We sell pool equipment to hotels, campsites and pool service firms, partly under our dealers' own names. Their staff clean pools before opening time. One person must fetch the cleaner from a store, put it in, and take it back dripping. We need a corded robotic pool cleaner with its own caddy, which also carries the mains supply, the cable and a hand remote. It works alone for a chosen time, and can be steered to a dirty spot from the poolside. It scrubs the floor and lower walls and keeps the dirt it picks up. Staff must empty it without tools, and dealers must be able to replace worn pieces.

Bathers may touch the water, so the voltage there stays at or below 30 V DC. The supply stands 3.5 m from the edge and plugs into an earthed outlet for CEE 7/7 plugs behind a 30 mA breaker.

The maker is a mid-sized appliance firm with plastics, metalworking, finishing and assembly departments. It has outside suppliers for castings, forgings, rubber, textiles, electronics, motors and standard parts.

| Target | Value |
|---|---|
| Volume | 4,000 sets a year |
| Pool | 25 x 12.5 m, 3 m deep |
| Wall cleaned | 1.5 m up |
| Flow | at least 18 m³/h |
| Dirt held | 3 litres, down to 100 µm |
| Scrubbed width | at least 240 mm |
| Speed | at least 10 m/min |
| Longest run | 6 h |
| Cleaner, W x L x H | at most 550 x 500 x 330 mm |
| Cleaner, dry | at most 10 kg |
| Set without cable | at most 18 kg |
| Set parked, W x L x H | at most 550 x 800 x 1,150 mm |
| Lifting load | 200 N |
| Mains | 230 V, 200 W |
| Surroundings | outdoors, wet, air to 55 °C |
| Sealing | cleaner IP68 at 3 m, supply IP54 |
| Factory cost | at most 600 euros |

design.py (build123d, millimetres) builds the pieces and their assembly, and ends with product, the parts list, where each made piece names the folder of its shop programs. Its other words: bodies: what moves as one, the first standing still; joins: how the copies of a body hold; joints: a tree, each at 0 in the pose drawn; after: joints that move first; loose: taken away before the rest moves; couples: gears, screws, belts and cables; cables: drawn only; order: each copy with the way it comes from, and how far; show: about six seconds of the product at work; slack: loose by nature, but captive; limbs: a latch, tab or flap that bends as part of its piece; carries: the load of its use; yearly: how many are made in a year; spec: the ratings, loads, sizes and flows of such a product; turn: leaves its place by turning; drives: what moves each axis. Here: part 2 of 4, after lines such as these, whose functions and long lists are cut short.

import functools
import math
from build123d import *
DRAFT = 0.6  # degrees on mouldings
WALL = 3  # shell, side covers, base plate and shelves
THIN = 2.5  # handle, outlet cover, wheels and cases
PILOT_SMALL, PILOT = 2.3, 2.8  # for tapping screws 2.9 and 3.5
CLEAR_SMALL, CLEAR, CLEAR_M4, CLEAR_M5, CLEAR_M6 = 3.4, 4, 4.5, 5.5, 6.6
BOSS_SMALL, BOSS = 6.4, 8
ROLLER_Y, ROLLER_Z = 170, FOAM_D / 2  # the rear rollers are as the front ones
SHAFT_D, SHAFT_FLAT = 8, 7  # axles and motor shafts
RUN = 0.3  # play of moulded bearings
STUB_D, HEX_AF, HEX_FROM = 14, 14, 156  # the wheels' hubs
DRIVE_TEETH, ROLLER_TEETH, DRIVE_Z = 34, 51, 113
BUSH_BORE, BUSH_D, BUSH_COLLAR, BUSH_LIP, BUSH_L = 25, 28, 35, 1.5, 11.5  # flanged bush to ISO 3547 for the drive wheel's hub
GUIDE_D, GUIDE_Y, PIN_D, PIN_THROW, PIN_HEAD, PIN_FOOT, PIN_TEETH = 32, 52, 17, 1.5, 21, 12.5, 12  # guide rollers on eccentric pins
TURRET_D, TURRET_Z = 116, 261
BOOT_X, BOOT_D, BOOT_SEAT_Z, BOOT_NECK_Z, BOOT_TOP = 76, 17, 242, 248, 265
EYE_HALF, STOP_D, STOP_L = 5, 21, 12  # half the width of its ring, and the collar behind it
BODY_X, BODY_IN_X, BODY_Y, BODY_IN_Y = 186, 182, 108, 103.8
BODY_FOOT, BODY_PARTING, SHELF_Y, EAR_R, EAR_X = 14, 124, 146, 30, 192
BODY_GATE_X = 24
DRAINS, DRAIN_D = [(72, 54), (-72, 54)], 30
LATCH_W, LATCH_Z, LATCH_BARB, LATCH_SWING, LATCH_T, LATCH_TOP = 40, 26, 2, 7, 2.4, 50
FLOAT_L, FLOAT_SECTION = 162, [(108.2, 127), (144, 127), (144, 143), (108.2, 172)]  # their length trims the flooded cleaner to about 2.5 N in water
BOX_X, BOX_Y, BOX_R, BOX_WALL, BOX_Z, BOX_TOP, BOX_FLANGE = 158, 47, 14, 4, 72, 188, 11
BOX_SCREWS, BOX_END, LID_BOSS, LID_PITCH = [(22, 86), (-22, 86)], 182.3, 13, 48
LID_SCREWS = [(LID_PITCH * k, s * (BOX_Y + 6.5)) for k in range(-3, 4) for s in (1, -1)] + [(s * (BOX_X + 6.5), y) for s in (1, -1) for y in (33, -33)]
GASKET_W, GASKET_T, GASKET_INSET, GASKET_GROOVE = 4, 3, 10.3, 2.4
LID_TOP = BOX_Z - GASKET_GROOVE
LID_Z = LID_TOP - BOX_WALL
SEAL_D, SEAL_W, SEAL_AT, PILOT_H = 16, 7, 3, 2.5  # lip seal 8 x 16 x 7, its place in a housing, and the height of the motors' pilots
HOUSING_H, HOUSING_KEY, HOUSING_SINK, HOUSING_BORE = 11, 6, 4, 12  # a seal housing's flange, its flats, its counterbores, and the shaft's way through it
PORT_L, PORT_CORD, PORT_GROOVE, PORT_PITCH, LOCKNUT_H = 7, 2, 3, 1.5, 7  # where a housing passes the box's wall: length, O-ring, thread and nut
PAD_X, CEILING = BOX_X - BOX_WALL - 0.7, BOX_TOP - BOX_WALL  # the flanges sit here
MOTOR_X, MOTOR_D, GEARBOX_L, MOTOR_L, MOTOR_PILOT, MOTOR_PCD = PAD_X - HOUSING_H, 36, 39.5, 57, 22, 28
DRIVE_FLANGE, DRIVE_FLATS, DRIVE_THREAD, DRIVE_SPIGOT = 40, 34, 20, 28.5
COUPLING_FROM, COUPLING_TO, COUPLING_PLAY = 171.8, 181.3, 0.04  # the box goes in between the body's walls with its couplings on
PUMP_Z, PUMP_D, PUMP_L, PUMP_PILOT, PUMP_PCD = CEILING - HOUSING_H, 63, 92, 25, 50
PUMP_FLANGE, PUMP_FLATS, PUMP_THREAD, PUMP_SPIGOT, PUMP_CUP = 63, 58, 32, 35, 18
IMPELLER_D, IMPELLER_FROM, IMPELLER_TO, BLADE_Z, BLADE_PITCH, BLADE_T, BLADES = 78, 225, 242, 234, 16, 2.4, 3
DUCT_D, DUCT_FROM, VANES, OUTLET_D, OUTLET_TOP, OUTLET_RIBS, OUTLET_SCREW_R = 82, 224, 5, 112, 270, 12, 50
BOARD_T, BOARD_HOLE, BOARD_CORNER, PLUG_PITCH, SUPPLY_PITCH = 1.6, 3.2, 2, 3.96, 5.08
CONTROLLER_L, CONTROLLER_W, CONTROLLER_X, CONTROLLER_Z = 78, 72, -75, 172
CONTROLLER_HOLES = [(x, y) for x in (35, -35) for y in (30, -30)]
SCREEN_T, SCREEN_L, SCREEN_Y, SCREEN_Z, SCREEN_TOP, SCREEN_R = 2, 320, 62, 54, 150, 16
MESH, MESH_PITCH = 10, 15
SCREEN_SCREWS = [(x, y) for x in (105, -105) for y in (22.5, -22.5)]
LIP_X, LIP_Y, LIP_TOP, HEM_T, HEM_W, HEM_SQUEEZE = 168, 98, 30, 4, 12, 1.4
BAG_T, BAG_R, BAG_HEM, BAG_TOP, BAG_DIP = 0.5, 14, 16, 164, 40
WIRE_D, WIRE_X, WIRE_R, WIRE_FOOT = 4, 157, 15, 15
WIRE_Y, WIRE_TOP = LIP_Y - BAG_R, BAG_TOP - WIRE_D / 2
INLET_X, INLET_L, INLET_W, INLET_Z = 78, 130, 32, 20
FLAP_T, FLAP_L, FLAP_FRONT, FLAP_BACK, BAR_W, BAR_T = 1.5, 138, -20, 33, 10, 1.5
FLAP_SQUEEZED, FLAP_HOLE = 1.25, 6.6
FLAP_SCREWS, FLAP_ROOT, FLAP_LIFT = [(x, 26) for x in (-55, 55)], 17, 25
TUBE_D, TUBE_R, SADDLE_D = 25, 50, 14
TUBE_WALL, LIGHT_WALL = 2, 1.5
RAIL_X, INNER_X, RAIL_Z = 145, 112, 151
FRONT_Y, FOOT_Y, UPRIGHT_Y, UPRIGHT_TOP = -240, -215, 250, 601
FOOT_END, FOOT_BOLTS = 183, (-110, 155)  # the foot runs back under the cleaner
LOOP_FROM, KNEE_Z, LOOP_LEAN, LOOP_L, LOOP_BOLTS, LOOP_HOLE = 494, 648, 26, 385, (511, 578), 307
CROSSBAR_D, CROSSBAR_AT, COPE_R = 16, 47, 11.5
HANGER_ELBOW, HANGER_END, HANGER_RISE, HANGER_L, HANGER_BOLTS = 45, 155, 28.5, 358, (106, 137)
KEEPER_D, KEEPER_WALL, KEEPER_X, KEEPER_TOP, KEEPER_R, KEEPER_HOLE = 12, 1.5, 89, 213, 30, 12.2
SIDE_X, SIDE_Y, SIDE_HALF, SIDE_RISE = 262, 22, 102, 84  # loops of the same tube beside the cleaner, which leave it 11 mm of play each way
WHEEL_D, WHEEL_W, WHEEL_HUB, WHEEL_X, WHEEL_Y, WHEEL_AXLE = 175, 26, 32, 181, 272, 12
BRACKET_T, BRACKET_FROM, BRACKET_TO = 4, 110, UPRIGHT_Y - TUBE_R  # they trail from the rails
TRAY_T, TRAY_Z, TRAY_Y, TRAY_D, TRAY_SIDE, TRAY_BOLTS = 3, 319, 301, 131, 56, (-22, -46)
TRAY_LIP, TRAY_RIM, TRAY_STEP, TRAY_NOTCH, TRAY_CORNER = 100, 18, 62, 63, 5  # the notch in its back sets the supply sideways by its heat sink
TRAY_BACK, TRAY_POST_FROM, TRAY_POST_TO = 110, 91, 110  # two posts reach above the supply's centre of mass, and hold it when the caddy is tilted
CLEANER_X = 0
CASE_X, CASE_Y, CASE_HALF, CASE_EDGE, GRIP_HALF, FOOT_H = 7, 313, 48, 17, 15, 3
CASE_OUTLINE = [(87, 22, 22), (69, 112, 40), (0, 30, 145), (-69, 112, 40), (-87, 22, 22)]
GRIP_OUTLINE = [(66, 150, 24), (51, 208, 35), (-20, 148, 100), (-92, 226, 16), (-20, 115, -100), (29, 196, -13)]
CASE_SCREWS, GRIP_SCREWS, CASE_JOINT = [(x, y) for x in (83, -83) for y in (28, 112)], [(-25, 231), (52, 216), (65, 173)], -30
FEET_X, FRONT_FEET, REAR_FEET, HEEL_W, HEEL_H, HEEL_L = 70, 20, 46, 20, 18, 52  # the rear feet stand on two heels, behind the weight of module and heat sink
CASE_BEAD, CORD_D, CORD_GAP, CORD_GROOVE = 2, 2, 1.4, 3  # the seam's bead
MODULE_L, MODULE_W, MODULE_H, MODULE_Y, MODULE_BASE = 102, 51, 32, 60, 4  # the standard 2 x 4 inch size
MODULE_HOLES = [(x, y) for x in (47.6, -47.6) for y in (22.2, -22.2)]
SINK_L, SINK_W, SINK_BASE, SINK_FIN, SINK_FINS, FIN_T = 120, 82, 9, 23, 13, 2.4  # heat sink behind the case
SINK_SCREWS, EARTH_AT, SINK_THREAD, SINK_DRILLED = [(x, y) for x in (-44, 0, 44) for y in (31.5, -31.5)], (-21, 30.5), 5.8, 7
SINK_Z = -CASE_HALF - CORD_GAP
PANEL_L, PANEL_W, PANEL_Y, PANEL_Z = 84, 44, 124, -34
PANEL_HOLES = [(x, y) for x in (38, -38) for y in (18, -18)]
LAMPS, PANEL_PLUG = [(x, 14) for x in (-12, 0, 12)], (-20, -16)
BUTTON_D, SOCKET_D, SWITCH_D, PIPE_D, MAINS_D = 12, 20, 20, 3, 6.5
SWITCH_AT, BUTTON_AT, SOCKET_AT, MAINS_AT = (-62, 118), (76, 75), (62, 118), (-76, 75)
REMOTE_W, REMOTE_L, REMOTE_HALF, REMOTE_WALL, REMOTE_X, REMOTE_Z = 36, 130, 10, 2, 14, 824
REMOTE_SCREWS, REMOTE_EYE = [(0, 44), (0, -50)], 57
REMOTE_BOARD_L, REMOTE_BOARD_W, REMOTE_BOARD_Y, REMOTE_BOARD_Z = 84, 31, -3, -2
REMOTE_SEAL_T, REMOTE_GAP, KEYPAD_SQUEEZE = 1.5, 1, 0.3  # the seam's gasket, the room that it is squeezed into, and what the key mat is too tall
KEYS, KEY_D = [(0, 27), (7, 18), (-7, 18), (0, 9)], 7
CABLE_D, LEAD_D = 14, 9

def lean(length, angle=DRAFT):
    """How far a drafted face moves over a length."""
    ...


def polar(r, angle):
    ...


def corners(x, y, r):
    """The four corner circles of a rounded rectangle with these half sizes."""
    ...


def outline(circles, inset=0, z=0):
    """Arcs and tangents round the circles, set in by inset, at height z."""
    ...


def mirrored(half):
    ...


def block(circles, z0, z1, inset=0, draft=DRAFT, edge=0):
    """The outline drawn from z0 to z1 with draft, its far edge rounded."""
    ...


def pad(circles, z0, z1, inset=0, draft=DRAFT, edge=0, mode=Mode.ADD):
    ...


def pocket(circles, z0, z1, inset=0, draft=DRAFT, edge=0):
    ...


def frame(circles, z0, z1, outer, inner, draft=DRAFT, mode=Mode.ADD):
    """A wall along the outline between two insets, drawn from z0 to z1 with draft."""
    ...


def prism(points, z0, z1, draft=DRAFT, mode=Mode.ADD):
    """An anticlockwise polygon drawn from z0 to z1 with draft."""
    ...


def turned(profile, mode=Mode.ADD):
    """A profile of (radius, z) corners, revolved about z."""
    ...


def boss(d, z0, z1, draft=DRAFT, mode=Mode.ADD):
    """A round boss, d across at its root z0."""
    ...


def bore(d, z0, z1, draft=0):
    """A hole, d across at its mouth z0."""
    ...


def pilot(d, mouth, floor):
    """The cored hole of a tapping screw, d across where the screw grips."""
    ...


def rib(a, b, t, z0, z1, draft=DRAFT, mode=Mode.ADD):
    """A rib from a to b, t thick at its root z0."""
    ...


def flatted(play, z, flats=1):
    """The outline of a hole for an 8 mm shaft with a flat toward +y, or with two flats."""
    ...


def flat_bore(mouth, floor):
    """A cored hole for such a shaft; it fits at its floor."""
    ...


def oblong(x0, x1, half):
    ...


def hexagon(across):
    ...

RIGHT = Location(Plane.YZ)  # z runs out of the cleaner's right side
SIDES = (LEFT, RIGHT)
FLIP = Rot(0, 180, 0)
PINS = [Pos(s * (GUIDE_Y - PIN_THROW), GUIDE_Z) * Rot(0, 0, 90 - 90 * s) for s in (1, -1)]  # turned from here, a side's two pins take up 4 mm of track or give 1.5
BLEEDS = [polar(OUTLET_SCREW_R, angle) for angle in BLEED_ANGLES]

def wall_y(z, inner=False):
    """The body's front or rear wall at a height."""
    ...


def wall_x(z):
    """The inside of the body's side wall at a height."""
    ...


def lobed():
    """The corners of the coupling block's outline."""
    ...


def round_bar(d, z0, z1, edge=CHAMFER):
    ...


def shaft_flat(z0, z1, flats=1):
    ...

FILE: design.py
def make_coupling_block():
    """Sits on the gearmotor's two flats; its lobes drive the wheel's hub, with play for the box's place in the body."""
    with BuildPart() as coupling:
        with BuildSketch(Plane.XY.offset(COUPLING_FROM)):
            Polygon(*lobed(), align=None)
            add(Face(flatted(COUPLING_PLAY, 0, 2)), mode=Mode.SUBTRACT)
        extrude(amount=COUPLING_TO - COUPLING_FROM)
    return coupling.part


# Motor box and pump

BOX_OUTLINE = corners(BOX_X, BOX_Y, BOX_R)


BOX_RIBS = [LID_PITCH * (k + 0.5) for k in range(-3, 3)]
BOARD_SCREWS = [(CONTROLLER_X + x, y) for x, y in CONTROLLER_HOLES]


def port_boss(thread):
    """Round the hole of a seal housing; z starts at the face that its flange sits on."""
    boss(thread + 11.5, 2, PORT_L)


def port(thread):
    """The hole of a seal housing, with the seat of its O-ring."""
    land, floor = (thread + 1) / 2, PORT_L - PORT_GROOVE
    seat = land + 0.77 * PORT_CORD
    turned([(0, 0), (land + 0.06, 0), (land + 0.11, floor), (seat, floor), (seat + 0.03, PORT_L - 0.6), (seat + 0.35, PORT_L), (0, PORT_L)], Mode.SUBTRACT)


def make_motor_box():
    tall, rim = BOX_TOP - BOX_Z, BOX_Z + BOX_WALL
    drives, pump = [side * Pos(0, DRIVE_Z, PAD_X) for side in SIDES], (0, 0, CEILING)
    with BuildPart() as box:
        pad(BOX_OUTLINE, BOX_Z, BOX_TOP, edge=7)
        add(Solid.make_loft([outline(BOX_OUTLINE, inset, z) for z, inset in ((BOX_Z, -BOX_FLANGE), (rim - 0.3, 0.1 - BOX_FLANGE), (rim, 1))], ruled=True))
        with Locations(*LID_SCREWS):
            boss(BOSS, BOX_Z, BOX_Z + LID_BOSS)
        with Locations(*[Pos(x, y) * Rot(0, 0, 180 * (x < 0) if abs(x) > BOX_X else math.copysign(90, y)) for x, y in LID_SCREWS]):
            rib((-8, 0), (-3, 0), 2.6, BOX_Z, BOX_Z + 12)
        with Locations(*[Pos(x, 0) * Rot(0, 0, a) for x in BOX_RIBS if abs(x) > LID_PITCH for a in (90, 270)]):  # ribs against the water's pressure
            rib((BOX_Y - 3, 0), (BOX_Y + 4, 0), 3, BOX_Z, BOX_Z + 0.8 * tall)
        with Locations(*[side * Pos(*at) for side in SIDES for at in BOX_SCREWS]):  # bosses with gussets down to the flange
            boss(BOSS + 0.4, BOX_X - 2, BOX_END)
            add(Solid.make_loft([rectangle(-w, w, low, 0).moved(Pos(0, 0, x)) for x, w, low in ((BOX_X - 2, 1.6, -13.5), (BOX_END - 2, 1.3, -4))], ruled=True))
        with Locations(*drives):
            port_boss(DRIVE_THREAD)
        with Locations(pump):
            port_boss(PUMP_THREAD)
        pocket(BOX_OUTLINE, BOX_Z, CEILING, BOX_WALL, edge=3)
        with Locations(*drives):  # square seat of each drive housing
            prism([(x * (DRIVE_FLATS / 2 + 1), y * DRIVE_FLANGE / 2) for x, y in ((1, -1), (1, 1), (-1, 1), (-1, -1))], 0, 2, 0)
        with PolarLocations(0, 2):  # ribs beside the housings' flats take the motors' torque
            for s in (1, -1):
                rib((PAD_X - HOUSING_KEY - 0.2, s * (DRIVE_FLATS / 2 + 1.55)), (PAD_X + 2, s * (DRIVE_FLATS / 2 + 1.55)), 4, CEILING + 1, DRIVE_Z - 15, 0.52)
            rib((-13, PUMP_FLATS / 2 + 1.6), (13, PUMP_FLATS / 2 + 1.6), 3, CEILING + 1, CEILING - HOUSING_KEY + 0.5)
        with Locations(*BOARD_SCREWS):
            boss(BOSS_SMALL, CEILING + 1, CONTROLLER_Z)
            pilot(PILOT_SMALL, CONTROLLER_Z, CEILING)
        with Locations(*drives):
            port(DRIVE_THREAD)
        with Locations(pump):
            port(PUMP_THREAD)
        with Locations(*[side * Pos(*at) for side in SIDES for at in BOX_SCREWS]):
            pilot(PILOT, BOX_END, BOX_X)
        with Locations((BOOT_X, 0)):
            bore(GLAND_D + 0.3, BOX_TOP, CEILING, 1)
        with Locations(*LID_SCREWS):
            pilot(PILOT, BOX_Z, BOX_Z + LID_BOSS)
    return box.part


def make_box_lid():
    gasket = GASKET_INSET - BOX_FLANGE
    with BuildPart() as lid:
        pad(BOX_OUTLINE, LID_TOP, BOX_Z, gasket - 2.6, 2)  # outer wall of the gasket's groove
        pocket(BOX_OUTLINE, BOX_Z, LID_TOP, gasket - 0.9, 2)
        pad(BOX_OUTLINE, LID_TOP, BOX_Z + 3, gasket + GASKET_W + 1, 2)  # inner wall, a pilot in the box
        pocket(BOX_OUTLINE, BOX_Z + 3, LID_TOP, gasket + GASKET_W + 2.8, 2)
        pad(BOX_OUTLINE, LID_TOP, LID_Z, -BOX_FLANGE, 1)
        with Locations(*LID_SCREWS):
            boss(7.4, LID_TOP, BOX_Z, 2)
            bore(CLEAR, LID_Z, BOX_Z)
        with Locations(*[(x, 0) for x in BOX_RIBS]):
            rib((0, 3 - BOX_Y), (0, BOX_Y - 3), 2.4, LID_Z, LID_Z - 7)
        rib((5 - BOX_X, 0), (BOX_X - 5, 0), 2.4, LID_Z, LID_Z - 6)
        with Locations(*SCREEN_SCREWS):
            boss(BOSS_SMALL, LID_Z, SCREEN_Z)
            pilot(PILOT_SMALL, SCREEN_Z, LID_Z - 1)
    return lid.part


GASKET_INSETS = (GASKET_INSET - BOX_FLANGE, GASKET_INSET - BOX_FLANGE + GASKET_W)


def make_lid_gasket():
    outer, inner = (outline(BOX_OUTLINE, inset) for inset in GASKET_INSETS)
    with BuildPart() as gasket:
        extrude(Face(outer, [inner]), amount=GASKET_T, dir=(0, 0, 1))
    return gasket.part


PUMP_SCREWS = [polar(PUMP_PCD / 2, a) for a in range(45, 360, 90)]
MOTOR_SCREWS = [polar(MOTOR_PCD / 2, a) for a in range(45, 360, 90)]
# Flange, its flats, the motor's pilot, thread, length, mouth of the bore, screws, their holes and counterbores
DRIVE_HOUSING = (DRIVE_FLANGE, DRIVE_FLATS, MOTOR_PILOT, DRIVE_THREAD, DRIVE_SPIGOT, HOUSING_BORE, MOTOR_SCREWS, CLEAR_SMALL, 6)
PUMP_HOUSING = (PUMP_FLANGE, PUMP_FLATS, PUMP_PILOT, PUMP_THREAD, PUMP_SPIGOT, PUMP_CUP, PUMP_SCREWS, CLEAR_M4, 9)
LAND_TO, RELIEF_W, RELIEF_DEPTH, PILOT_PLAY = HOUSING_H + PORT_L - 0.3, 2.5, 1.15, 0.04
THREAD_FROM, SEAL_TO = LAND_TO + RELIEF_W, SEAL_AT + SEAL_W


def seal_housing(d, flats, pilot_d, thread, end, cup, screws, clear, head):
    """Carries a motor and its seal on one axis, and leads its heat out through the box's wall into the water. z starts at the motor's face."""
    r, land, major, seat, pilot_r = d / 2, (thread + 1) / 2, thread / 2, SEAL_D / 2, (pilot_d + PILOT_PLAY) / 2
    with BuildPart() as housing:
        turned([(pilot_r + 0.4, 0), (r - 0.4, 0), (r, 0.4), (r, HOUSING_H - 0.4), (r - 0.4, HOUSING_H), (land - 0.2, HOUSING_H), (land - 0.2, HOUSING_H + RELIEF_W), (land, HOUSING_H + RELIEF_W),
                (land, LAND_TO - 0.7), (land - 0.3, LAND_TO), (major - RELIEF_DEPTH, LAND_TO), (major - RELIEF_DEPTH, THREAD_FROM), (major, THREAD_FROM), (major, end - 1.2), (major - 1.2, end), (HOUSING_BORE / 2, end),
                (HOUSING_BORE / 2, SEAL_TO), (seat, SEAL_TO), (seat, SEAL_AT + 0.8), (seat + 0.3, SEAL_AT), (pilot_r, SEAL_AT), (pilot_r, 0.4)])
        bore(cup, end, SEAL_TO + 3)
        with PolarLocations(flats / 2 + 5, 2), Locations((0, 0, HOUSING_H - HOUSING_KEY / 2)):
            Box(10, d, HOUSING_KEY, mode=Mode.SUBTRACT)
        with Locations(*screws):
            bore(clear, HOUSING_H, 0)
            bore(head, HOUSING_H, HOUSING_H - HOUSING_SINK)
    return housing.part


def make_drive_housing():
    return seal_housing(*DRIVE_HOUSING)


def make_pump_housing():
    return seal_housing(*PUMP_HOUSING)


BLADE = [(4, 0, 2), (*polar(33, -33), 6), (3, 0, IMPELLER_D / 2 - 3), (*polar(33, 33), 6)]
BLADE_PLANE = Plane((0, 0, BLADE_Z), x_dir=(1, 0, 0), z_dir=(0, *polar(1, 90 - BLADE_PITCH)))
PUMP_END = IMPELLER_TO - THIN - 0.2


def make_impeller():
    slab = Solid.make_box(100, 100, BLADE_T).moved(Location(BLADE_PLANE) * Pos(-50, -50, -BLADE_T / 2))
    with BuildPart() as impeller:
        with PolarLocations(0, BLADES):
            add(block(BLADE, BLADE_Z - 20, BLADE_Z + 20, draft=0) & slab)
        for end in (IMPELLER_FROM, IMPELLER_TO):
            boss(STUB_D, BLADE_Z, end, 1)
        flat_bore(IMPELLER_FROM, IMPELLER_TO - THIN)
        bore(CLEAR_M4, IMPELLER_TO, BLADE_Z)
    return impeller.part


VANE_Z = IMPELLER_TO + 9


def make_guide_vane():
    """Duct round the impeller, with vanes that take the swirl out of the jet."""
    r, top = DUCT_D / 2, TURRET_Z + 2
    with BuildPart() as duct:
        turned([(r, VANE_Z), (r + 0.3, DUCT_FROM + 1), (r + 0.9, DUCT_FROM), (r + 2.3, DUCT_FROM), (r + 2.7, TURRET_Z), (OUTLET_D / 2, TURRET_Z), (OUTLET_D / 2 - 0.06, top), (r + 0.15, top)])
        with PolarLocations(0, VANES):
            rib((6, 0), (r + 1, 0), 2, VANE_Z, top - 0.5)
        turned([(5, VANE_Z), (7.2, VANE_Z), (7, top - 0.2), (5.2, top - 0.2)])
        with PolarLocations(OUTLET_SCREW_R, 3, 90):
            bore(CLEAR_SMALL, top, TURRET_Z)
        with Locations(*BLEEDS, (0, -OUTLET_SCREW_R)):  # the last clears the shell's gate
            bore(7, top, TURRET_Z, 1)
    return duct.part


def bare_board(length, width, holes):
    with BuildPart() as board:
        with BuildSketch():
            RectangleRounded(length, width, BOARD_CORNER)
            for at in holes:
                with Locations(at):
                    Circle(BOARD_HOLE / 2, mode=Mode.SUBTRACT)
        extrude(amount=BOARD_T)
    return board.part


def make_controller_board():
    return bare_board(CONTROLLER_L, CONTROLLER_W, CONTROLLER_HOLES)


def make_panel_board():
    return bare_board(PANEL_L, PANEL_W, PANEL_HOLES)


def make_remote_board():
    return bare_board(REMOTE_BOARD_W, REMOTE_BOARD_L, [])


# Filter and trim

SCREEN_FLAT, SCREEN_RISE = SCREEN_Y - SCREEN_R, SCREEN_TOP - SCREEN_Z
MESH_ALONG = [MESH_PITCH * k for k in range(-10, 11)]
MESH_FLOOR = [(MESH_PITCH * (k + 0.5), y) for k in range(-3, 3) for y in MESH_ALONG if (y, MESH_PITCH * (k + 0.5)) not in SCREEN_SCREWS]
MESH_SIDE = [(MESH + MESH_PITCH * k, y) for k in range(5) for y in MESH_ALONG]  # up from the end of the bend


def rectangle(x0, x1, y0, y1):
    return Wire.make_polygon([(x0, y0), (x1, y0), (x1, y1), (x0, y1)])


def mesh(places):
    return [rectangle(x - MESH / 2, x + MESH / 2, y - MESH / 2, y + MESH / 2) for x, y in places]


def make_filter_screen():
    """Keeps the bag off the motor box. y runs along the box."""
    screws = [Wire.make_circle(CLEAR_SMALL / 2, Plane((y, x, 0))) for x, y in SCREEN_SCREWS]
    half = SCREEN_L / 2
    side = Solid.extrude(Face(rectangle(0, SCREEN_RISE - SCREEN_R, -half, half), mesh(MESH_SIDE)), (0, 0, -SCREEN_T))
    with BuildPart() as screen:
        with PolarLocations(0, 2):
            flange(SCREEN_FLAT, SCREEN_T, SCREEN_R, half, SCREEN_R)
        add([Solid.extrude(Face(rectangle(-SCREEN_FLAT, SCREEN_FLAT, -half, half), mesh(MESH_FLOOR) + screws), (0, 0, -SCREEN_T)),
             *[side.moved(Rot(0, 0, a) * Pos(SCREEN_Y, 0, SCREEN_R) * Rot(0, -90, 0)) for a in (0, 180)]])
    return screen.part


BAG_OUTLINE = mirrored([(LIP_Y - 2, 0, 2), (WIRE_Y, BAG_TOP - BAG_R, BAG_R), (WIRE_Y - 2 * BAG_R - BAG_T, BAG_DIP + BAG_R + BAG_T, -BAG_R - BAG_T)])


def bag_section(hollow):
    """Two humps over the wires, and a dip under the motor box."""
    with BuildSketch(mode=Mode.PRIVATE) as section:
        add(Face(outline(BAG_OUTLINE, -BAG_T)))
        if hollow:
            add(Face(outline(BAG_OUTLINE)), mode=Mode.SUBTRACT)
        Rectangle(3 * LIP_Y, 2 * BAG_HEM, mode=Mode.SUBTRACT)
    return section.sketch


def make_bag_wall():
    with BuildPart() as wall:
        extrude(bag_section(True), amount=LIP_X, both=True)
    return wall.part


def make_bag_end():
    with BuildPart() as end:
        extrude(bag_section(False), amount=BAG_T, dir=(0, 0, 1))
    return end.part


def make_bag_wire():
    with BuildPart() as wire:
        bent(WIRE_PATH, WIRE_D, 0, WIRE_R)
    return wire.part


PLATE_Z = BODY_FOOT - WALL
LIP_OUTLINE = corners(LIP_X - HEM_T + HEM_SQUEEZE, LIP_Y - HEM_T + HEM_SQUEEZE, 3)  # the bag's hem is squeezed between this lip
HEM_OUTLINE = corners(LIP_X + BAG_T, LIP_Y + BAG_T, 0.5)  # and a wall along this line
POCKET_FROM, POCKET_HALF = LIP_X + BAG_T + 2, LATCH_W / 2 + 5  # each latch hangs in a pocket that is shut off from the pump


def latch_x(z):
    """The face of a latch and of its pocket, just clear of the body's wall."""
    return wall_x(z) - RUN


def latch_slice(profile, wide, draft):
    """A profile in x and z, this wide at the barb; with positive draft it narrows upward."""
    sides = Solid.make_loft([rectangle(150, 200, -w, w).moved(Pos(0, 0, z)) for z in (0, 60) for w in [wide / 2 - (z - LATCH_Z) * math.tan(math.radians(draft))]], ruled=True)
    return Solid.extrude(Face(Wire.make_polygon(profile)).moved(Pos(0, LATCH_W, 0) * Rot(90, 0, 0)), (0, -2 * LATCH_W, 0)) & sides


LATCH_TIP, BARB_W = wall_x(LATCH_Z) + LATCH_BARB, LATCH_W - 2
LATCH_ARM = [(latch_x(LATCH_TOP + 1), LATCH_TOP + 1), (latch_x(BODY_FOOT), BODY_FOOT), (latch_x(BODY_FOOT) - 0.1, PLATE_Z), (latch_x(PLATE_Z) - LATCH_T, PLATE_Z), (latch_x(LATCH_TOP + 1) - LATCH_T, LATCH_TOP + 1)]
BARB = [(latch_x(LATCH_Z + 6) - 1, LATCH_Z + 6), (latch_x(LATCH_Z + 6), LATCH_Z + 6), (LATCH_TIP - 0.05, LATCH_Z + 1), (LATCH_TIP, LATCH_Z), (latch_x(LATCH_Z) - 1, LATCH_Z)]


def make_base_plate():
    mouth, seat = corners(INLET_L / 2, INLET_W / 2, 5), BODY_FOOT
    with BuildPart() as plate:
        frame(LIP_OUTLINE, seat, LIP_TOP, 0, 2)
        frame(HEM_OUTLINE, seat, BAG_HEM + HEM_W, -2, 0, 0.55)
        pad(corners(BODY_X, wall_y(seat), 4), seat, PLATE_Z, draft=1)
        with PolarLocations(0, 2):
            prism(oblong(POCKET_FROM - 2, latch_x(seat), POCKET_HALF + 2.4), seat, LATCH_TOP + 2.4, 0.55)
            prism(oblong(POCKET_FROM, BODY_X + 1, POCKET_HALF), seat, LATCH_TOP, 0.55, Mode.SUBTRACT)
            prism(oblong(POCKET_FROM, BODY_X + 1, POCKET_HALF), seat, PLATE_Z, -2, Mode.SUBTRACT)
            add(latch_slice(LATCH_ARM, LATCH_W, -DRAFT))
            add(latch_slice(BARB, BARB_W, 3))
            rib((3.5 - LIP_X, 56), (LIP_X - 3.5, 56), 1.9, seat, seat + 8)
            pocket([(BODY_GATE_X + x, wall_y(seat), 3) for x in (3, -3)], seat, seat - 0.8, draft=5)  # clears the body's gate
            for s in (1, -1):  # lugs that set the plate between the body's walls
                y, x = wall_y(seat, True) - 1.4, wall_x(seat) - 1.4
                rib((s * 110, y), (s * 135, y), 2, seat, seat + 5)
                rib((x, s * 58), (x, s * 78), 2, seat, seat + 5)
        rib((0, 3.5 - LIP_Y), (0, LIP_Y - 3.5), 1.9, seat, seat + 7)
        with Locations(*[(x, y) for x in (WIRE_X, -WIRE_X) for y in (WIRE_Y, -WIRE_Y)]):
            boss(WIRE_D + 4.6, seat, LIP_TOP)
            turned([(0, WIRE_FOOT), (WIRE_D / 2 + 0.03, WIRE_FOOT), (WIRE_D / 2 + 0.17, LIP_TOP - 0.6), (WIRE_D / 2 + 0.6, LIP_TOP), (0, LIP_TOP)], Mode.SUBTRACT)
        with Locations((INLET_X, 0), (-INLET_X, 0)):  # inlets, whose rims are the flaps' seats
            pad(mouth, seat, INLET_Z, -2.4, 1)
            for end in (INLET_Z, PLATE_Z):
                pocket(mouth, seat, end, draft=-2)
            with GridLocations(INLET_L / 4, 0, 3, 1):
                rib((0, -INLET_W / 2 - 1), (0, INLET_W / 2 + 1), 2, seat, INLET_Z)
            rib(*FLAP_SCREWS, 2, seat, INLET_Z)
            with Locations(*FLAP_SCREWS):
                boss(BOSS_SMALL, seat, INLET_Z + FLAP_SQUEEZED)  # stands through the flap, and carries its bar
                pilot(PILOT_SMALL, INLET_Z + FLAP_SQUEEZED, PLATE_Z + 1.5)
    return plate.part


FLAP_OUTLINE = [(x, y + (FLAP_FRONT + FLAP_BACK) / 2, r) for x, y, r in corners(FLAP_L / 2, (FLAP_BACK - FLAP_FRONT) / 2, 5)]
BAR_OUTLINE = [(x, y + FLAP_SCREWS[0][1], r) for x, y, r in corners(FLAP_L / 2 - 4, BAR_W / 2, 2)]


def make_inlet_flap():
    with BuildPart() as flap:
        extrude(Face(outline(FLAP_OUTLINE)), amount=FLAP_T, dir=(0, 0, 1))
        with Locations(*FLAP_SCREWS):
            bore(FLAP_HOLE, FLAP_T, 0)
    return flap.part


def make_flap_bar():
    with BuildPart() as bar:
        extrude(Face(outline(BAR_OUTLINE)), amount=BAR_T, dir=(0, 0, 1))
        with Locations(*FLAP_SCREWS):
            bore(CLEAR_SMALL, BAR_T, 0)
    return bar.part


def make_drain_flap():
    """Umbrella valve: suction shuts it, and it lets the water out when the cleaner is lifted."""
    wall = BODY_X - wall_x(DRAINS[0][1]) + 0.05
    with BuildPart() as flap:
        turned([(0, 2), (4, 2), (DRAIN_D / 2 - 0.1, 1), (DRAIN_D / 2, 0), (1.9, 0), (1.9, -wall), (2.6, -wall), (2.6, -wall - 0.6), (1.2, -wall - 4), (0, -wall - 4)])
    return flap.part


def make_float():
    """Closed-cell polyethylene foam, which takes up no water."""
    with BuildPart() as foam:
        extrude(Face(Wire.make_polygon(FLOAT_SECTION)), amount=FLOAT_L / 2, both=True)
    return foam.part


# Caddy


def slant(s, x=INNER_X):
    """The point s up the leaning part of the upper loop."""
    z, y = polar(s, LOOP_LEAN)
    return (x, UPRIGHT_Y + y, KNEE_Z + z)


HANGER_TIP = tuple(Vector(slant(HANGER_ELBOW, RAIL_X)) + Vector(0, *polar(HANGER_L, 180 - HANGER_RISE)))
LOWER_PATH = mirrored([(RAIL_X, UPRIGHT_Y, UPRIGHT_TOP), (RAIL_X, UPRIGHT_Y, RAIL_Z), (RAIL_X, FRONT_Y, RAIL_Z)])
FOOT_PATH = mirrored([(INNER_X, FOOT_END, RAIL_Z), (INNER_X, FOOT_Y, RAIL_Z), (INNER_X, FOOT_Y, TUBE_D / 2)])
LOOP_PATH = mirrored([(INNER_X, UPRIGHT_Y, LOOP_FROM), slant(0), slant(LOOP_L)])
HANGER_PATH = mirrored([slant(HANGER_END, RAIL_X), slant(HANGER_ELBOW, RAIL_X), HANGER_TIP])
KEEPER_PATH = mirrored([(KEEPER_X, FRONT_Y, RAIL_Z + 6), (KEEPER_X, FRONT_Y, KEEPER_TOP)])
SIDE_PATH = mirrored([(SIDE_HALF, 0, RAIL_X + 6), (SIDE_HALF, 0, SIDE_X), (SIDE_HALF, SIDE_RISE, SIDE_X)])  # x along the rail, y up, z outward
WIRE_PATH = mirrored([(WIRE_X, 0, WIRE_FOOT), (WIRE_X, 0, WIRE_TOP)])

# Bolt holes as (y, z), right across both legs
FOOT_HOLES = [(y, RAIL_Z) for y in FOOT_BOLTS]
LOOP_HOLES = [(UPRIGHT_Y, z) for z in LOOP_BOLTS]
HANGER_HOLES = [slant(s)[1:] for s in HANGER_BOLTS]
TRAY_HOLES = [(UPRIGHT_Y, TRAY_Z + z) for z in TRAY_BOLTS]
LOOP_FACE = Vector(0, *polar(1, 180 - LOOP_LEAN))  # out of the upper loop's front
LOOP_UP = Vector(slant(1)) - Vector(slant(0))
SPARE_HOLE = 5


def bent(points, d, wall, radius):
    """Tube or wire along a chain of corners, all bent to one radius."""
    corner = [Vector(p) for p in points]
    edges, at = [], corner[0]
    for a, b, c in zip(corner, corner[1:], corner[2:]):
        u, v = (b - a).normalized(), (c - b).normalized()
        cut = radius * math.tan(math.radians(u.get_angle(v)) / 2)
        edges += [Edge.make_line(at, b - u * cut), Edge.make_tangent_arc(b - u * cut, u, b + v * cut)]
        at = b + v * cut
    start = Plane(corner[0], z_dir=corner[1] - corner[0])
    section = Face(Wire.make_circle(d / 2, start), [Wire.make_circle(d / 2 - wall, start)] if wall else [])
    sweep(section, Wire([*edges, Edge.make_line(at, corner[-1])]))


def cross_holes(holes):
    with Locations(*[Pos(0, y, z) * RIGHT for y, z in holes]):
        bore(CLEAR_M6, -RAIL_X - TUBE_D, RAIL_X + TUBE_D)


def make_lower_frame():
    with BuildPart() as lower:
        bent(LOWER_PATH, TUBE_D, TUBE_WALL, TUBE_R)
        cross_holes(FOOT_HOLES + LOOP_HOLES + TRAY_HOLES)
        with Locations(*[(x, FRONT_Y, RAIL_Z) for x in (KEEPER_X, -KEEPER_X)]):
            bore(KEEPER_HOLE, TUBE_D, 0)
        with Locations(*on(SIDE_LOOPS, [(SIDE_HALF, 0), (-SIDE_HALF, 0)], RAIL_X)):  # in the rails' outer walls
            bore(KEEPER_HOLE, TUBE_D, 0)
    return lower.part


def make_foot_loop():
    with BuildPart() as foot:
        bent(FOOT_PATH, TUBE_D, TUBE_WALL, TUBE_R)
        cross_holes(FOOT_HOLES)
    return foot.part


def make_upper_loop():
    with BuildPart() as loop:
        bent(LOOP_PATH, TUBE_D, TUBE_WALL, TUBE_R)
        cross_holes(LOOP_HOLES + HANGER_HOLES)
        with Locations(*[Location(Plane(slant(LOOP_HOLE, x), z_dir=LOOP_FACE)) for x in (INNER_X, -INNER_X)]):
            bore(SPARE_HOLE, TUBE_D, 0)
    return loop.part


def make_cable_hanger():
    with BuildPart() as hanger:
        bent(HANGER_PATH, TUBE_D, TUBE_WALL, TUBE_R)
        cross_holes(HANGER_HOLES)
    return hanger.part


def make_retaining_loop():
    with BuildPart() as loop:
        bent(KEEPER_PATH, KEEPER_D, KEEPER_WALL, KEEPER_R)
    return loop.part


def make_side_loop():
    """Keeps the cleaner from sliding off the rails sideways."""
    with BuildPart() as loop:
        bent(SIDE_PATH, KEEPER_D, KEEPER_WALL, KEEPER_R)
    return loop.part


CROSSBAR_END = INNER_X - math.sqrt(TUBE_D**2 - CROSSBAR_D**2) / 2 - 0.02  # its horns touch the legs
COPE_X = CROSSBAR_END + math.sqrt(COPE_R**2 - (CROSSBAR_D / 2 + 0.05) ** 2)


def make_crossbar():
    with BuildPart() as bar:
        with BuildSketch(Plane.YZ):
            Circle(CROSSBAR_D / 2)
            Circle(CROSSBAR_D / 2 - LIGHT_WALL, mode=Mode.SUBTRACT)
        extrude(amount=CROSSBAR_END, both=True)
        with Locations((COPE_X, 0), (-COPE_X, 0)):  # coped to the upper loop's legs
            Cylinder(COPE_R, TUBE_D, mode=Mode.SUBTRACT)
    return bar.part


BRACKET_TOP = RAIL_Z - TUBE_D / 2 - WHEEL_D / 2
BRACKET_OUTLINE = [(0, 0, 16), (BRACKET_TO - WHEEL_Y - 3, BRACKET_TOP - 3, 3), (BRACKET_FROM - WHEEL_Y + 3, BRACKET_TOP - 3, 3), (-100, 0, 16)]
BRACKET_HOLE = WHEEL_AXLE + 0.3


def make_axle_bracket():
    with BuildPart() as bracket:
        extrude(Face(outline(BRACKET_OUTLINE)), amount=BRACKET_T, dir=(0, 0, 1))
        bore(BRACKET_HOLE, BRACKET_T, 0)
    return bracket.part


WHEEL_AXLE_END = WHEEL_X + WHEEL_HUB / 2 + 6


def make_caddy_axle():
    with BuildPart() as axle:
        round_bar(WHEEL_AXLE, -WHEEL_AXLE_END, WHEEL_AXLE_END)
    return axle.part


def make_saddle():
    """Spacer between two tubes that lie along x."""
    apart = (RAIL_X - INNER_X) / 2
    with BuildPart() as saddle:
        for s in (1, -1):
            boss(SADDLE_D, 0, s * 6, 1)
            bore(CLEAR_M6, 0, s * 6, -1)
        with Locations((0, 0, apart), (0, 0, -apart)):
            Cylinder(TUBE_D / 2, TUBE_D, rotation=(0, 90, 0), mode=Mode.SUBTRACT)
    return saddle.part


TRAY_X = RAIL_X - TUBE_D / 2 - TRAY_T  # inside its cheeks
TRAY_FLAT_X, TRAY_FLAT_Y = TRAY_X - TRAY_T, TRAY_D / 2 - TRAY_T  # where the bends begin
TRAY_DRAINS, TRAY_DRAIN_D = [(x, 0) for x in (-26, 30)], 44


def flange(start, t, rise, half, radius=0):
    """A sheet's bend that starts at x = start on z = 0 and ends rise higher, reaching half to each side; its radius is t unless given."""
    radii = (radius or t, (radius or t) + t)
    inner, outer = ([Vector(start + x, -half, radii[0] + z) for x, z in (polar(r, a) for a in (-90, -45, 0))] for r in radii)
    leg = [Vector(start + r, -half, abs(rise)) for r in radii if abs(rise) > radii[0]]
    section = Wire([Edge.make_three_point_arc(*inner), *Wire.make_polygon([inner[2], *leg, outer[2]], close=False).edges(), Edge.make_three_point_arc(*outer[::-1]), Edge.make_line(outer[0], inner[0])])
    solid = Solid.extrude(Face(section), (0, 2 * half, 0))
    add(solid if rise > 0 else solid.rotate(Axis.X, 180))


def make_supply_tray():
    with BuildPart() as tray:
        with BuildSketch():
            Rectangle(2 * TRAY_FLAT_X, 2 * TRAY_FLAT_Y)
            with Locations(*TRAY_DRAINS):
                Circle(TRAY_DRAIN_D / 2, mode=Mode.SUBTRACT)
        extrude(amount=-TRAY_T)
        with Locations((0, 0, -TRAY_T)), PolarLocations(0, 2):
            flange(TRAY_FLAT_X, TRAY_T, -TRAY_SIDE, TRAY_FLAT_Y)
        for x, turn, rise, half in ((CASE_X, 90, TRAY_BACK, TRAY_POST_TO), (0, 270, TRAY_RIM, TRAY_LIP)):
            with Locations(Pos(x, 0) * Rot(0, 0, turn)):
                flange(TRAY_FLAT_Y, TRAY_T, rise, half)
        for half, floor in ((TRAY_NOTCH, TRAY_RIM), (TRAY_POST_FROM, TRAY_STEP)):  # room for the heat sink, and for gland and button
            with Locations((CASE_X, TRAY_D / 2, floor + TRAY_BACK / 2)):
                Box(2 * half, 4 * TRAY_T, TRAY_BACK, mode=Mode.SUBTRACT)
        ends = tray.edges().group_by(Axis.Z)[0] + tray.edges().filter_by_position(Axis.Z, TRAY_STEP - 1, TRAY_BACK + 1)
        fillet([edge for edge in ends if edge.length < 2 * TRAY_T], TRAY_CORNER)
        cross_holes([(y - TRAY_Y, z - TRAY_Z) for y, z in TRAY_HOLES])
    return tray.part

# Supply and remote


FOOT_SEAT = lean(FRONT_FEET, 1.2)
HEEL_SOLE = FOOT_SEAT - lean(REAR_FEET, 1.2)  # all four feet are level


def heels(sole):
    return [[(s * FEET_X + x, (sole + HEEL_H) / 2 + y, r) for x, y, r in corners(HEEL_W / 2, (HEEL_H - sole) / 2, 4.5)] for s in (1, -1)]


def case_half(s):
    """Skin of one half of the supply's case, with its open-ended handle and the bead along its seam; s is 1 for the front, and the back has the heels."""
    pad(GRIP_OUTLINE, 0, s * GRIP_HALF, draft=1.5, edge=10)
    add(block(GRIP_OUTLINE, 0, s * (GRIP_HALF - THIN), THIN, 1.5, 10 - THIN) - block(CASE_OUTLINE, 0, s * GRIP_HALF, -CASE_BEAD - 0.1, -DRAFT), mode=Mode.SUBTRACT)
    pad(CASE_OUTLINE, 0, s * CASE_HALF, draft=1.2, edge=CASE_EDGE)
    pad(CASE_OUTLINE, 0, THIN if s > 0 else -CORD_GROOVE - 1.5, -CASE_BEAD, 1.2)
    if s < 0:
        for outside, inside in zip(heels(HEEL_SOLE), heels(0.1)):
            pad(outside, 0, -HEEL_L, draft=1.2, edge=1)
            pocket(inside, 0, THIN - HEEL_L, THIN, 1.2)
    pocket(CASE_OUTLINE, 0, s * (CASE_HALF - THIN), THIN, 1.2, CASE_EDGE - THIN)


CORD_INSET, JOINT_RING = (THIN - CASE_BEAD) / 2, (4, 1.5)  # the seam's cord, and the bore and cord of the O-ring at each screw
JOINT_SEAT = CASE_JOINT - 0.77 * JOINT_RING[1]
SINK_OUTLINE = [(x, MODULE_Y + y, r) for x, y, r in corners(SINK_L / 2 - 3, SINK_W / 2 - 3, 6)]  # the middle of the heat sink's cord


def make_supply_front():
    with BuildPart() as half:
        case_half(1)
        frame(CASE_OUTLINE, 0, CORD_GAP - CORD_GROOVE, CORD_INSET - 0.8, CORD_INSET + 0.8, 2)  # tongue that squeezes the cord
        with Locations(*CASE_SCREWS):
            boss(13, CASE_HALF - 1, CASE_JOINT)
            bore(9, CASE_HALF, CASE_JOINT + WALL, DRAFT)
            bore(CLEAR, CASE_JOINT + WALL, CASE_JOINT)
        with Locations(*GRIP_SCREWS):
            boss(10, GRIP_HALF - 1, 0)
            bore(6.4, GRIP_HALF, WALL, 1)
            bore(CLEAR_SMALL, WALL, 0)
    return half.part


def make_supply_back():
    """The face with switch, button, lamps, socket and heat sink. It has no vents: the case is shut against splashes."""
    face, floor = -CASE_HALF, THIN - CASE_HALF
    with BuildPart() as half:
        case_half(-1)
        frame(CASE_OUTLINE, 0, -CORD_GROOVE, CORD_INSET - 1.1, CORD_INSET + 1.1, 1, Mode.SUBTRACT)
        with Locations(*CASE_SCREWS):
            boss(BOSS + 1.6, face + 1, CASE_JOINT)
            bore(JOINT_RING[0] + 2 * JOINT_RING[1] + 0.3, CASE_JOINT, JOINT_SEAT)
            pilot(PILOT, JOINT_SEAT, floor)
        with Locations(*GRIP_SCREWS):
            boss(BOSS_SMALL, 1 - GRIP_HALF, 0)
            pilot(PILOT_SMALL, 0, THIN - GRIP_HALF)
        with Locations(*[(x, PANEL_Y + y) for x, y in PANEL_HOLES]):
            boss(BOSS_SMALL, face + 1, PANEL_Z)
            pilot(PILOT_SMALL, PANEL_Z, floor)
        for outer in (-2.6, 1.3):  # the heat sink sits on two ribs, with its cord between them
            frame(SINK_OUTLINE, face, SINK_Z, outer, outer + 1.3, 2)
        with Locations((0, MODULE_Y)):
            with Locations(*SINK_SCREWS):
                boss(BOSS + 0.6, face, SINK_Z, 2)
                bore(CLEAR_SMALL, SINK_Z, floor)
            pocket(corners(MODULE_L / 2 + 1, MODULE_W / 2 + 1, 1), SINK_Z, floor, draft=1)  # window for the module and the earth tag
            with Locations((EARTH_AT[0] - 1.5, EARTH_AT[1] - 2)):
                pocket(corners(7.5, 6.7, 1), SINK_Z, floor, draft=1)
        for at, d in [*[((x, PANEL_Y + y), PIPE_D) for x, y in LAMPS], (SWITCH_AT, SWITCH_D + 0.2), (BUTTON_AT, BUTTON_D + 0.2), (SOCKET_AT, SOCKET_D + 0.2), (MAINS_AT, GLAND_D + 0.2)]:
            with Locations(at):
                bore(d, face, floor)
    return half.part


def sink_section():
    """The corners of the heat sink's extrusion, as (x, z)."""
    pitch, tip = (SINK_L - FIN_T) / (SINK_FINS - 1), -SINK_BASE - SINK_FIN
    fins = [(pitch * k - SINK_L / 2 + x, z) for k in range(SINK_FINS) for x, z in ((0, -SINK_BASE), (0, tip), (FIN_T, tip), (FIN_T, -SINK_BASE))]
    return [(-SINK_L / 2, 0), *fins[1:-1], (SINK_L / 2, 0)]


SINK_HOLES = [(MODULE_HOLES + SINK_SCREWS, 3, 2.5), ([EARTH_AT], 4, 3.3)]  # places, thread and tap drill


def make_heat_sink():
    """Carries the supply module, and gives its 14 W to the air outside; all its holes are blind."""
    with BuildPart() as sink:
        with BuildSketch(Plane.XZ):
            Polygon(*sink_section(), align=None)
        extrude(amount=SINK_W / 2, both=True)
        for places, d, drill in SINK_HOLES:
            with Locations(*places):
                turned([(0, 0), (d / 2, 0), (d / 2, -SINK_THREAD), (drill / 2, -SINK_THREAD), (drill / 2, -SINK_DRILLED), (0, -SINK_DRILLED - lean(drill / 2, 31))], Mode.SUBTRACT)
    return sink.part


REMOTE_OUTLINE = [(0, s * (REMOTE_L - REMOTE_W) / 2, REMOTE_W / 2) for s in (1, -1)]
REMOTE_BOARD_POSTS = [(x, REMOTE_BOARD_Y + y) for x in (11, -11) for y in (39, -39)]
KEYPAD = [(x, 18 + y, r) for x, y, r in corners(14, 16, 6)]


def remote_half(s):
    pad(REMOTE_OUTLINE, 0, s * REMOTE_HALF, draft=2, edge=5)
    pocket(REMOTE_OUTLINE, 0, s * (REMOTE_HALF - REMOTE_WALL), REMOTE_WALL, 2, 3)
    with Locations((0, REMOTE_EYE)):  # eye of the strap
        boss(7.4, s * (REMOTE_HALF - 1), 0)
        bore(4.4, s * REMOTE_HALF, 0, 1)
    with Locations(*REMOTE_BOARD_POSTS):  # posts that clamp the board
        boss(3, s * (REMOTE_HALF - 1.5), REMOTE_BOARD_Z + (BOARD_T - REMOTE_GAP) * (s > 0))


def make_remote_back():
    with BuildPart() as half:
        remote_half(1)
        with Locations(*REMOTE_SCREWS):
            boss(5.8, REMOTE_HALF - 1, 0)
            pilot(PILOT_SMALL, 0, REMOTE_HALF - REMOTE_WALL + 0.3)
    return half.part


def make_remote_face():
    """The half with the keys."""
    with BuildPart() as half:
        remote_half(-1)
        with Locations(*REMOTE_SCREWS):
            boss(9.2, 1 - REMOTE_HALF, 0)
            bore(6.2, -REMOTE_HALF, -THIN, 1)
            bore(CLEAR_SMALL, -THIN, 0)
        with Locations(*KEYS):
            bore(KEY_D + 0.6, -REMOTE_HALF, REMOTE_WALL - REMOTE_HALF)
    return half.part


def make_remote_seal():
    """Flat gasket that shuts the seam, the screws and the strap's eye."""
    window = [(x, REMOTE_BOARD_Y + y, r) for x, y, r in corners(REMOTE_W / 2 - REMOTE_WALL, REMOTE_BOARD_L / 2, 3)]
    with BuildPart() as seal:
        extrude(Face(outline(REMOTE_OUTLINE), [outline(window)]), amount=REMOTE_SEAL_T, dir=(0, 0, 1))
        with Locations(*REMOTE_SCREWS):
            bore(CLEAR_SMALL, REMOTE_SEAL_T, 0)
        with Locations((0, REMOTE_EYE)):
            bore(4.4, REMOTE_SEAL_T, 0)
    return seal.part


def make_keypad():
    """Silicone mat that stands on the board with a key over each switch."""
    inside = REMOTE_WALL - REMOTE_HALF
    with BuildPart() as mat:
        pad(KEYPAD, REMOTE_BOARD_Z + KEYPAD_SQUEEZE, inside, 0.4, 2)  # its skirt is squeezed between board and face
        pocket(KEYPAD, REMOTE_BOARD_Z + KEYPAD_SQUEEZE, inside + 1.2, 1.6, 2)
        with Locations(*KEYS):
            boss(KEY_D, inside, -REMOTE_HALF - 1.5, 2)
            boss(3, inside + 1, REMOTE_BOARD_Z - 2.4, 2)  # 0.3 over the switch
    return mat.part


# Bought parts


def pan_head(d, head, height, length, tip, point):
    """A screw with a cross recess; its shank points down."""
    with BuildPart() as screw:
        turned([(0, -length), (tip / 2, -length), (d / 2, point - length), (d / 2, 0), (head / 2, 0), (head / 2, 0.5 * height), (0.42 * head, 0.82 * height), (0.3 * head, height), (0, height)])
        with Locations((0, 0, height)), PolarLocations(0, 2, 0, 180):
            Box(0.5 * head, 0.12 * head, height, mode=Mode.SUBTRACT)
    return screw.part


@functools.cache
def make_tapping_screw(d, length):
    return pan_head(d, 1.9 * d, 0.83 * d, length, 0.2 * d, 0.8 * d)


@functools.cache
def make_screw(d, length):
    return pan_head(d, *{3: (5.6, 2.4), 4: (8, 3.1), 5: (9.5, 3.7)}[d], length, 0.77 * d, 0.12 * d)


@functools.cache
def make_button_bolt(length):
    with BuildPart() as bolt:
        turned([(0, -length), (2.4, -length), (3, 0.6 - length), (3, 0), (5.25, 0), (5.25, 0.6), (4.4, 1.9), (2.4, 3.3), (0, 3.3)])
        prism(hexagon(4), 3.3, 1, 0, Mode.SUBTRACT)
    return bolt.part


@functools.cache
def make_nut(d, across, height, collar=0):
    with BuildPart() as nut:
        prism(hexagon(across), 0, height, 0)
        if collar:
            boss(0.94 * across, height, height + collar, 15)
        bore(d, 0, height + collar)
    return nut.part


def make_locknut(d, across):
    """A gland nut whose collar shuts the seat of an O-ring."""
    with BuildPart() as nut:
        boss(1.12 * across, 0, 1.5, 0)
        prism(hexagon(across), 0, LOCKNUT_H, 0)
        bore(d, 0, LOCKNUT_H)
    return nut.part


def make_o_ring(inner, cord):
    with BuildPart() as ring:
        Torus((inner + cord) / 2, cord / 2)
    return ring.part


def make_sponge_cord(circles, inset=0):
    path = outline(circles, inset)
    with BuildPart() as cord:
        sweep(Face(Wire.make_circle(CORD_D / 2, Plane(path @ 0, z_dir=path % 0))), path)
    return cord.part


def make_hub_bush():
    r, hole, end = BUSH_D / 2, BUSH_BORE / 2 + 0.04, BUSH_LIP - BUSH_L
    with BuildPart() as bush:
        turned([(hole, end), (r - 0.5, end), (r, end + 0.8), (r, 0), (BUSH_COLLAR / 2, 0), (BUSH_COLLAR / 2, BUSH_LIP), (hole + 0.5, BUSH_LIP), (hole, BUSH_LIP - 0.5)])
    return bush.part


def make_ring(inner, outer, width):
    with BuildPart() as ring:
        turned([(inner / 2, 0), (outer / 2, 0), (outer / 2, width), (inner / 2, width)])
    return ring.part


@functools.cache
def make_lip_seal():
    """Its lips face +z, the water."""
    r, out = SHAFT_D / 2, SEAL_D / 2 + 0.1  # with the oversize of its rubber case
    with BuildPart() as seal:
        turned([(out - 0.5, 0), (out, 0.7), (out, SEAL_W - 0.7), (out - 0.5, SEAL_W), (out - 1.2, SEAL_W), (out - 1.2, 2), (r + 1.9, 2), (r + 2.1, 5.6), (r + 1.4, 6.6), (r, 5), (r + 1, 2), (r, 0.7), (r, 0.3), (r + 1.5, 0)])
    return seal.part


def make_gearbox():
    with BuildPart() as gearbox:
        round_bar(MOTOR_D, -GEARBOX_L, 0, 0.4)
        boss(MOTOR_PILOT, 0, PILOT_H, 0)
        with Locations(*MOTOR_SCREWS):
            bore(3, 0, -7)
        bore(SHAFT_D + 0.2, PILOT_H, -7.2)
    return gearbox.part


MOTOR_TAG = 11.8


def make_drive_motor():
    end = -GEARBOX_L - MOTOR_L
    with BuildPart() as motor:
        round_bar(MOTOR_D - 0.2, end, -GEARBOX_L, 1)
        boss(11.5, end, end - 2, 0)
        with Locations((MOTOR_TAG, 0, end - 2.5), (-MOTOR_TAG, 0, end - 2.5)):
            Box(0.5, 3.2, 7)  # terminals
    return motor.part


def make_gearmotor_shaft():
    with BuildPart() as shaft:
        round_bar(SHAFT_D, -7, COUPLING_TO - MOTOR_X)
        shaft_flat(COUPLING_FROM - MOTOR_X, COUPLING_TO - MOTOR_X, 2)
    return shaft.part


PUMP_TAGS = [(-PUMP_D / 2 - 2, y, 7 - PUMP_L) for y in (8, -8)]


def make_pump_motor():
    r = PUMP_D / 2
    with BuildPart() as motor:
        turned([(0, -PUMP_L), (r - 2, -PUMP_L), (r, 2 - PUMP_L), (r, 14 - PUMP_L), (r - 0.4, 14.5 - PUMP_L), (r, 15 - PUMP_L), (r, -9), (r - 0.4, -8.5), (r, -8), (r, -0.6), (r - 0.6, 0), (PUMP_PILOT / 2, 0), (PUMP_PILOT / 2, PILOT_H), (0, PILOT_H)])
        with Locations(*PUMP_TAGS):
            Box(8, 4.8, 0.8)
        with Locations(*PUMP_SCREWS):
            bore(4, 0, -9)
        bore(SHAFT_D + 0.2, PILOT_H, -20.2)
    return motor.part


def make_pump_shaft():
    end = PUMP_END - PUMP_Z
    with BuildPart() as shaft:
        round_bar(SHAFT_D, -20, end, 0.4)
        shaft_flat(IMPELLER_FROM - PUMP_Z, end)
        bore(4, end, end - 10)
    return shaft.part


GLAND_D, GLAND_THREAD, GLAND_H = 16, 10, 24
LEAD_PLUG_AT, LEAD_PLUG_L, LEAD_PLUG_D, BOX_PINS = 6, 43, 16, GLAND_THREAD + 4


def make_gland():
    with BuildPart() as gland:
        turned([(0, -GLAND_THREAD), (GLAND_D / 2, -GLAND_THREAD), (GLAND_D / 2, 7), (9.5, 7), (9.5, GLAND_H - 5), (7, GLAND_H), (0, GLAND_H)])
        for z0, z1 in ((0, 5), (8, 16)):
            prism(hexagon(19.2), z0, z1, 0)
        bore(MAINS_D + 0.2, GLAND_H, -GLAND_THREAD)
    return gland.part


def make_box_socket():
    with BuildPart() as socket:
        boss(GLAND_D, 0, -GLAND_THREAD, 0)
        prism(hexagon(19), 0, 5, 0)
        boss(12, 5, LEAD_PLUG_AT + 9, 0)
        with PolarLocations(3.5, 3, 230):
            boss(2.4, -GLAND_THREAD, -BOX_PINS, 0)  # solder cups
    return socket.part


def make_lead_plug():
    """Slim enough to pass the hole of the cable boot."""
    r = LEAD_PLUG_D / 2
    with BuildPart() as plug:
        turned([(0, 9.5), (6, 9.5), (6, 0), (r, 0), (r, 13), (r - 1, 13), (r - 1, 14), (r - 0.2, 14), (r - 0.2, LEAD_PLUG_L - 12), (LEAD_D / 2 + 1, LEAD_PLUG_L), (0, LEAD_PLUG_L)])
    return plug.part


TERMINAL_X, TERMINAL_H = 47, 14


def make_supply_module():
    with BuildPart() as module:
        for x, size in ((0, (MODULE_L, MODULE_W, MODULE_BASE)), (0, (86, MODULE_W, MODULE_H)), (TERMINAL_X, (8, 30, TERMINAL_H)), (-TERMINAL_X, (8, 30, TERMINAL_H))):
            with Locations((x, 0, size[2] / 2)):
                Box(*size)  # base plate, potted body and terminals
        with Locations(*MODULE_HOLES):
            bore(BOARD_HOLE, MODULE_BASE, 0)
    return module.part


TAG_T, TAG_REACH, TAG_H = 0.8, 6, 11
EARTH_WASHER_T = 0.5  # serrated, drawn flat: it bites through the anodising and keeps the earth screw tight


def make_earth_tag():
    with BuildPart() as tag:
        boss(8, 0, TAG_T, 0)
        for x, size in ((-TAG_REACH / 2, (TAG_REACH, 6.3, TAG_T)), (-TAG_REACH, (TAG_T, 6.3, TAG_H))):
            with Locations((x, 0, size[2] / 2)):
                Box(*size)
        bore(4.3, TAG_T, 0)
    return tag.part


def make_light_pipe():
    with BuildPart() as pipe:
        turned([(0, -4), (PIPE_D / 2 - 0.3, -4), (PIPE_D / 2 + 0.04, -3), (PIPE_D / 2 + 0.04, 0), (2.4, 0), (2.2, 0.8), (0, 1.2)])
    return pipe.part


def make_mains_switch():
    with BuildPart() as switch:
        turned([(0, -14), (SWITCH_D / 2, -14), (SWITCH_D / 2, 0), (12.5, 0), (12, 2.5), (8, 2.5), (7, 6), (0, 7)])
        with Locations((3.5, 0, -17), (-3.5, 0, -17)):
            Box(0.8, 4.8, 6.2)
    return switch.part


def make_push_button():
    with BuildPart() as button:
        turned([(0, -14), (BUTTON_D / 2, -14), (BUTTON_D / 2, 0), (8.5, 0), (8, 2), (4.5, 2), (4.3, 4.5), (0, 5)])
        with Locations((2.5, 0, -16), (-2.5, 0, -16)):
            Box(0.6, 2.8, 5)
    return button.part


def make_socket():
    with BuildPart() as socket:
        turned([(0, -14), (SOCKET_D / 2, -14), (SOCKET_D / 2, 0), (13.5, 0), (13.5, 3), (10.5, 3), (10.5, 13), (8, 13), (8, 3), (0, 3)])
        with PolarLocations(4.5, 3):
            boss(2.5, -14, -19, 0)  # solder cups
    return socket.part


def make_cable_end(d, length, nose=0):
    """The sleeve of a plug or coupler, with a tapered grip toward its cable at z = 0; a plug's nose goes into the socket."""
    r = d / 2
    with BuildPart() as end:
        turned([(0, 0), (0.62 * r, 0), (0.85 * r, 0.25 * length), (r, 0.3 * length), (r, 0.55 * length), (0.88 * r, 0.56 * length), (0.88 * r, 0.6 * length), (r, 0.61 * length), (r, 0.85 * length), (0.7 * r, length), (0, length)])
        if nose:
            boss(15.8, length, length + nose, 0)
    return end.part


def make_mains_plug():
    """CEE 7/7, with earth contacts."""
    with BuildPart() as plug:
        turned([(0, 0), (5, 0), (7, 11), (14, 18), (18.2, 22), (18.2, 40), (0, 40)])
        with Locations((9.5, 0), (-9.5, 0)):
            boss(4.8, 40, 59, 0)
    return plug.part


def make_cable_stop():
    """Clamped on the cable; its spigot is too thick for the gate of the cable eye."""
    with BuildPart() as stop:
        turned([(CABLE_D / 2, 0), (STOP_D / 2, 0), (STOP_D / 2, STOP_L), (CABLE_D / 2 + 1.4, STOP_L), (CABLE_D / 2 + 1.4, STOP_L + 2 * EYE_HALF), (CABLE_D / 2, STOP_L + 2 * EYE_HALF)])
    return stop.part


@functools.cache
def make_tube_plug():
    r, seat = TUBE_D / 2, TUBE_D / 2 - TUBE_WALL + 0.3  # its soft shank is squeezed in the tube
    with BuildPart() as plug:
        turned([(0, 4), (3.5, 4), (4.5, 3), (6.5, 3), (7.5, 4), (r - 1.5, 4), (r, 2.5), (r, 0), (seat, 0), (seat, -11), (seat - 1.2, -13), (seat - 2.8, -13), (seat - 2.8, 0), (0, 0)])
    return plug.part


def make_caddy_wheel():
    r, half, hub = WHEEL_D / 2, WHEEL_W / 2, WHEEL_HUB / 2
    with BuildPart() as wheel:
        with BuildSketch(Plane.XZ) as section:
            with Locations((r - 10, 0)):
                RectangleRounded(20, WHEEL_W, 9)  # tyre
            with Locations((r / 2, 0)):
                Rectangle(r - 22, 4)
            with Locations((WHEEL_AXLE / 2 + 3.1, 0)):
                Rectangle(6, 2 * hub)
        revolve(axis=Axis.Z)
        with PolarLocations((r - 3) / 2, 6):
            Box(r - 23, 3, 2 * half - 8)  # spokes
    return wheel.part


def make_axle_cap():
    r = WHEEL_AXLE / 2 - 0.045  # its claws bite the axle
    with BuildPart() as cap:
        turned([(r, 0), (11.5, 0), (11.5, 2), (9, 6), (4.5, 8.2), (0, 8.5), (0, 7), (r, 7)])
    return cap.part


def make_bag_elastic():
    with BuildPart() as band:
        extrude(Face(rectangle(-LIP_X, LIP_X, -LIP_Y, LIP_Y), [outline(LIP_OUTLINE, HEM_SQUEEZE)]), amount=HEM_W, dir=(0, 0, 1))
    return band.part


def make_rubber_foot():
    with BuildPart() as foot:
        boss(10, 0, -FOOT_H, 10)
    return foot.part


# Where the copies lie

CLEANER = Pos(CLEANER_X, 0, RAIL_Z + TUBE_D / 2)
ON_SIDES = [CLEANER * side for side in SIDES]
DRIVES = [side * Pos(0, DRIVE_Z) for side in ON_SIDES]
ROLLER_ENDS = [(side, s) for side in ON_SIDES for s in (1, -1)]  # left front, left rear, right rear, right front
ROLLERS = [side * Pos(s * ROLLER_Y, ROLLER_Z) * Rot(0, 0, -90) for side, s in ROLLER_ENDS]  # a tooth of the track lies under each axle
GUIDE_PINS = [side * pin for side in ON_SIDES for pin in PINS]
GUIDES = [pin * Pos(PIN_THROW, 0) for pin in GUIDE_PINS]
MOTORS = [drive * Pos(0, 0, MOTOR_X) for drive in DRIVES]
PUMP = CLEANER * Pos(0, 0, PUMP_Z)
PUMP_KEYED = PUMP * Rot(0, 0, 90)
CONTROLLER = CLEANER * Pos(CONTROLLER_X, 0, CONTROLLER_Z) * FLIP
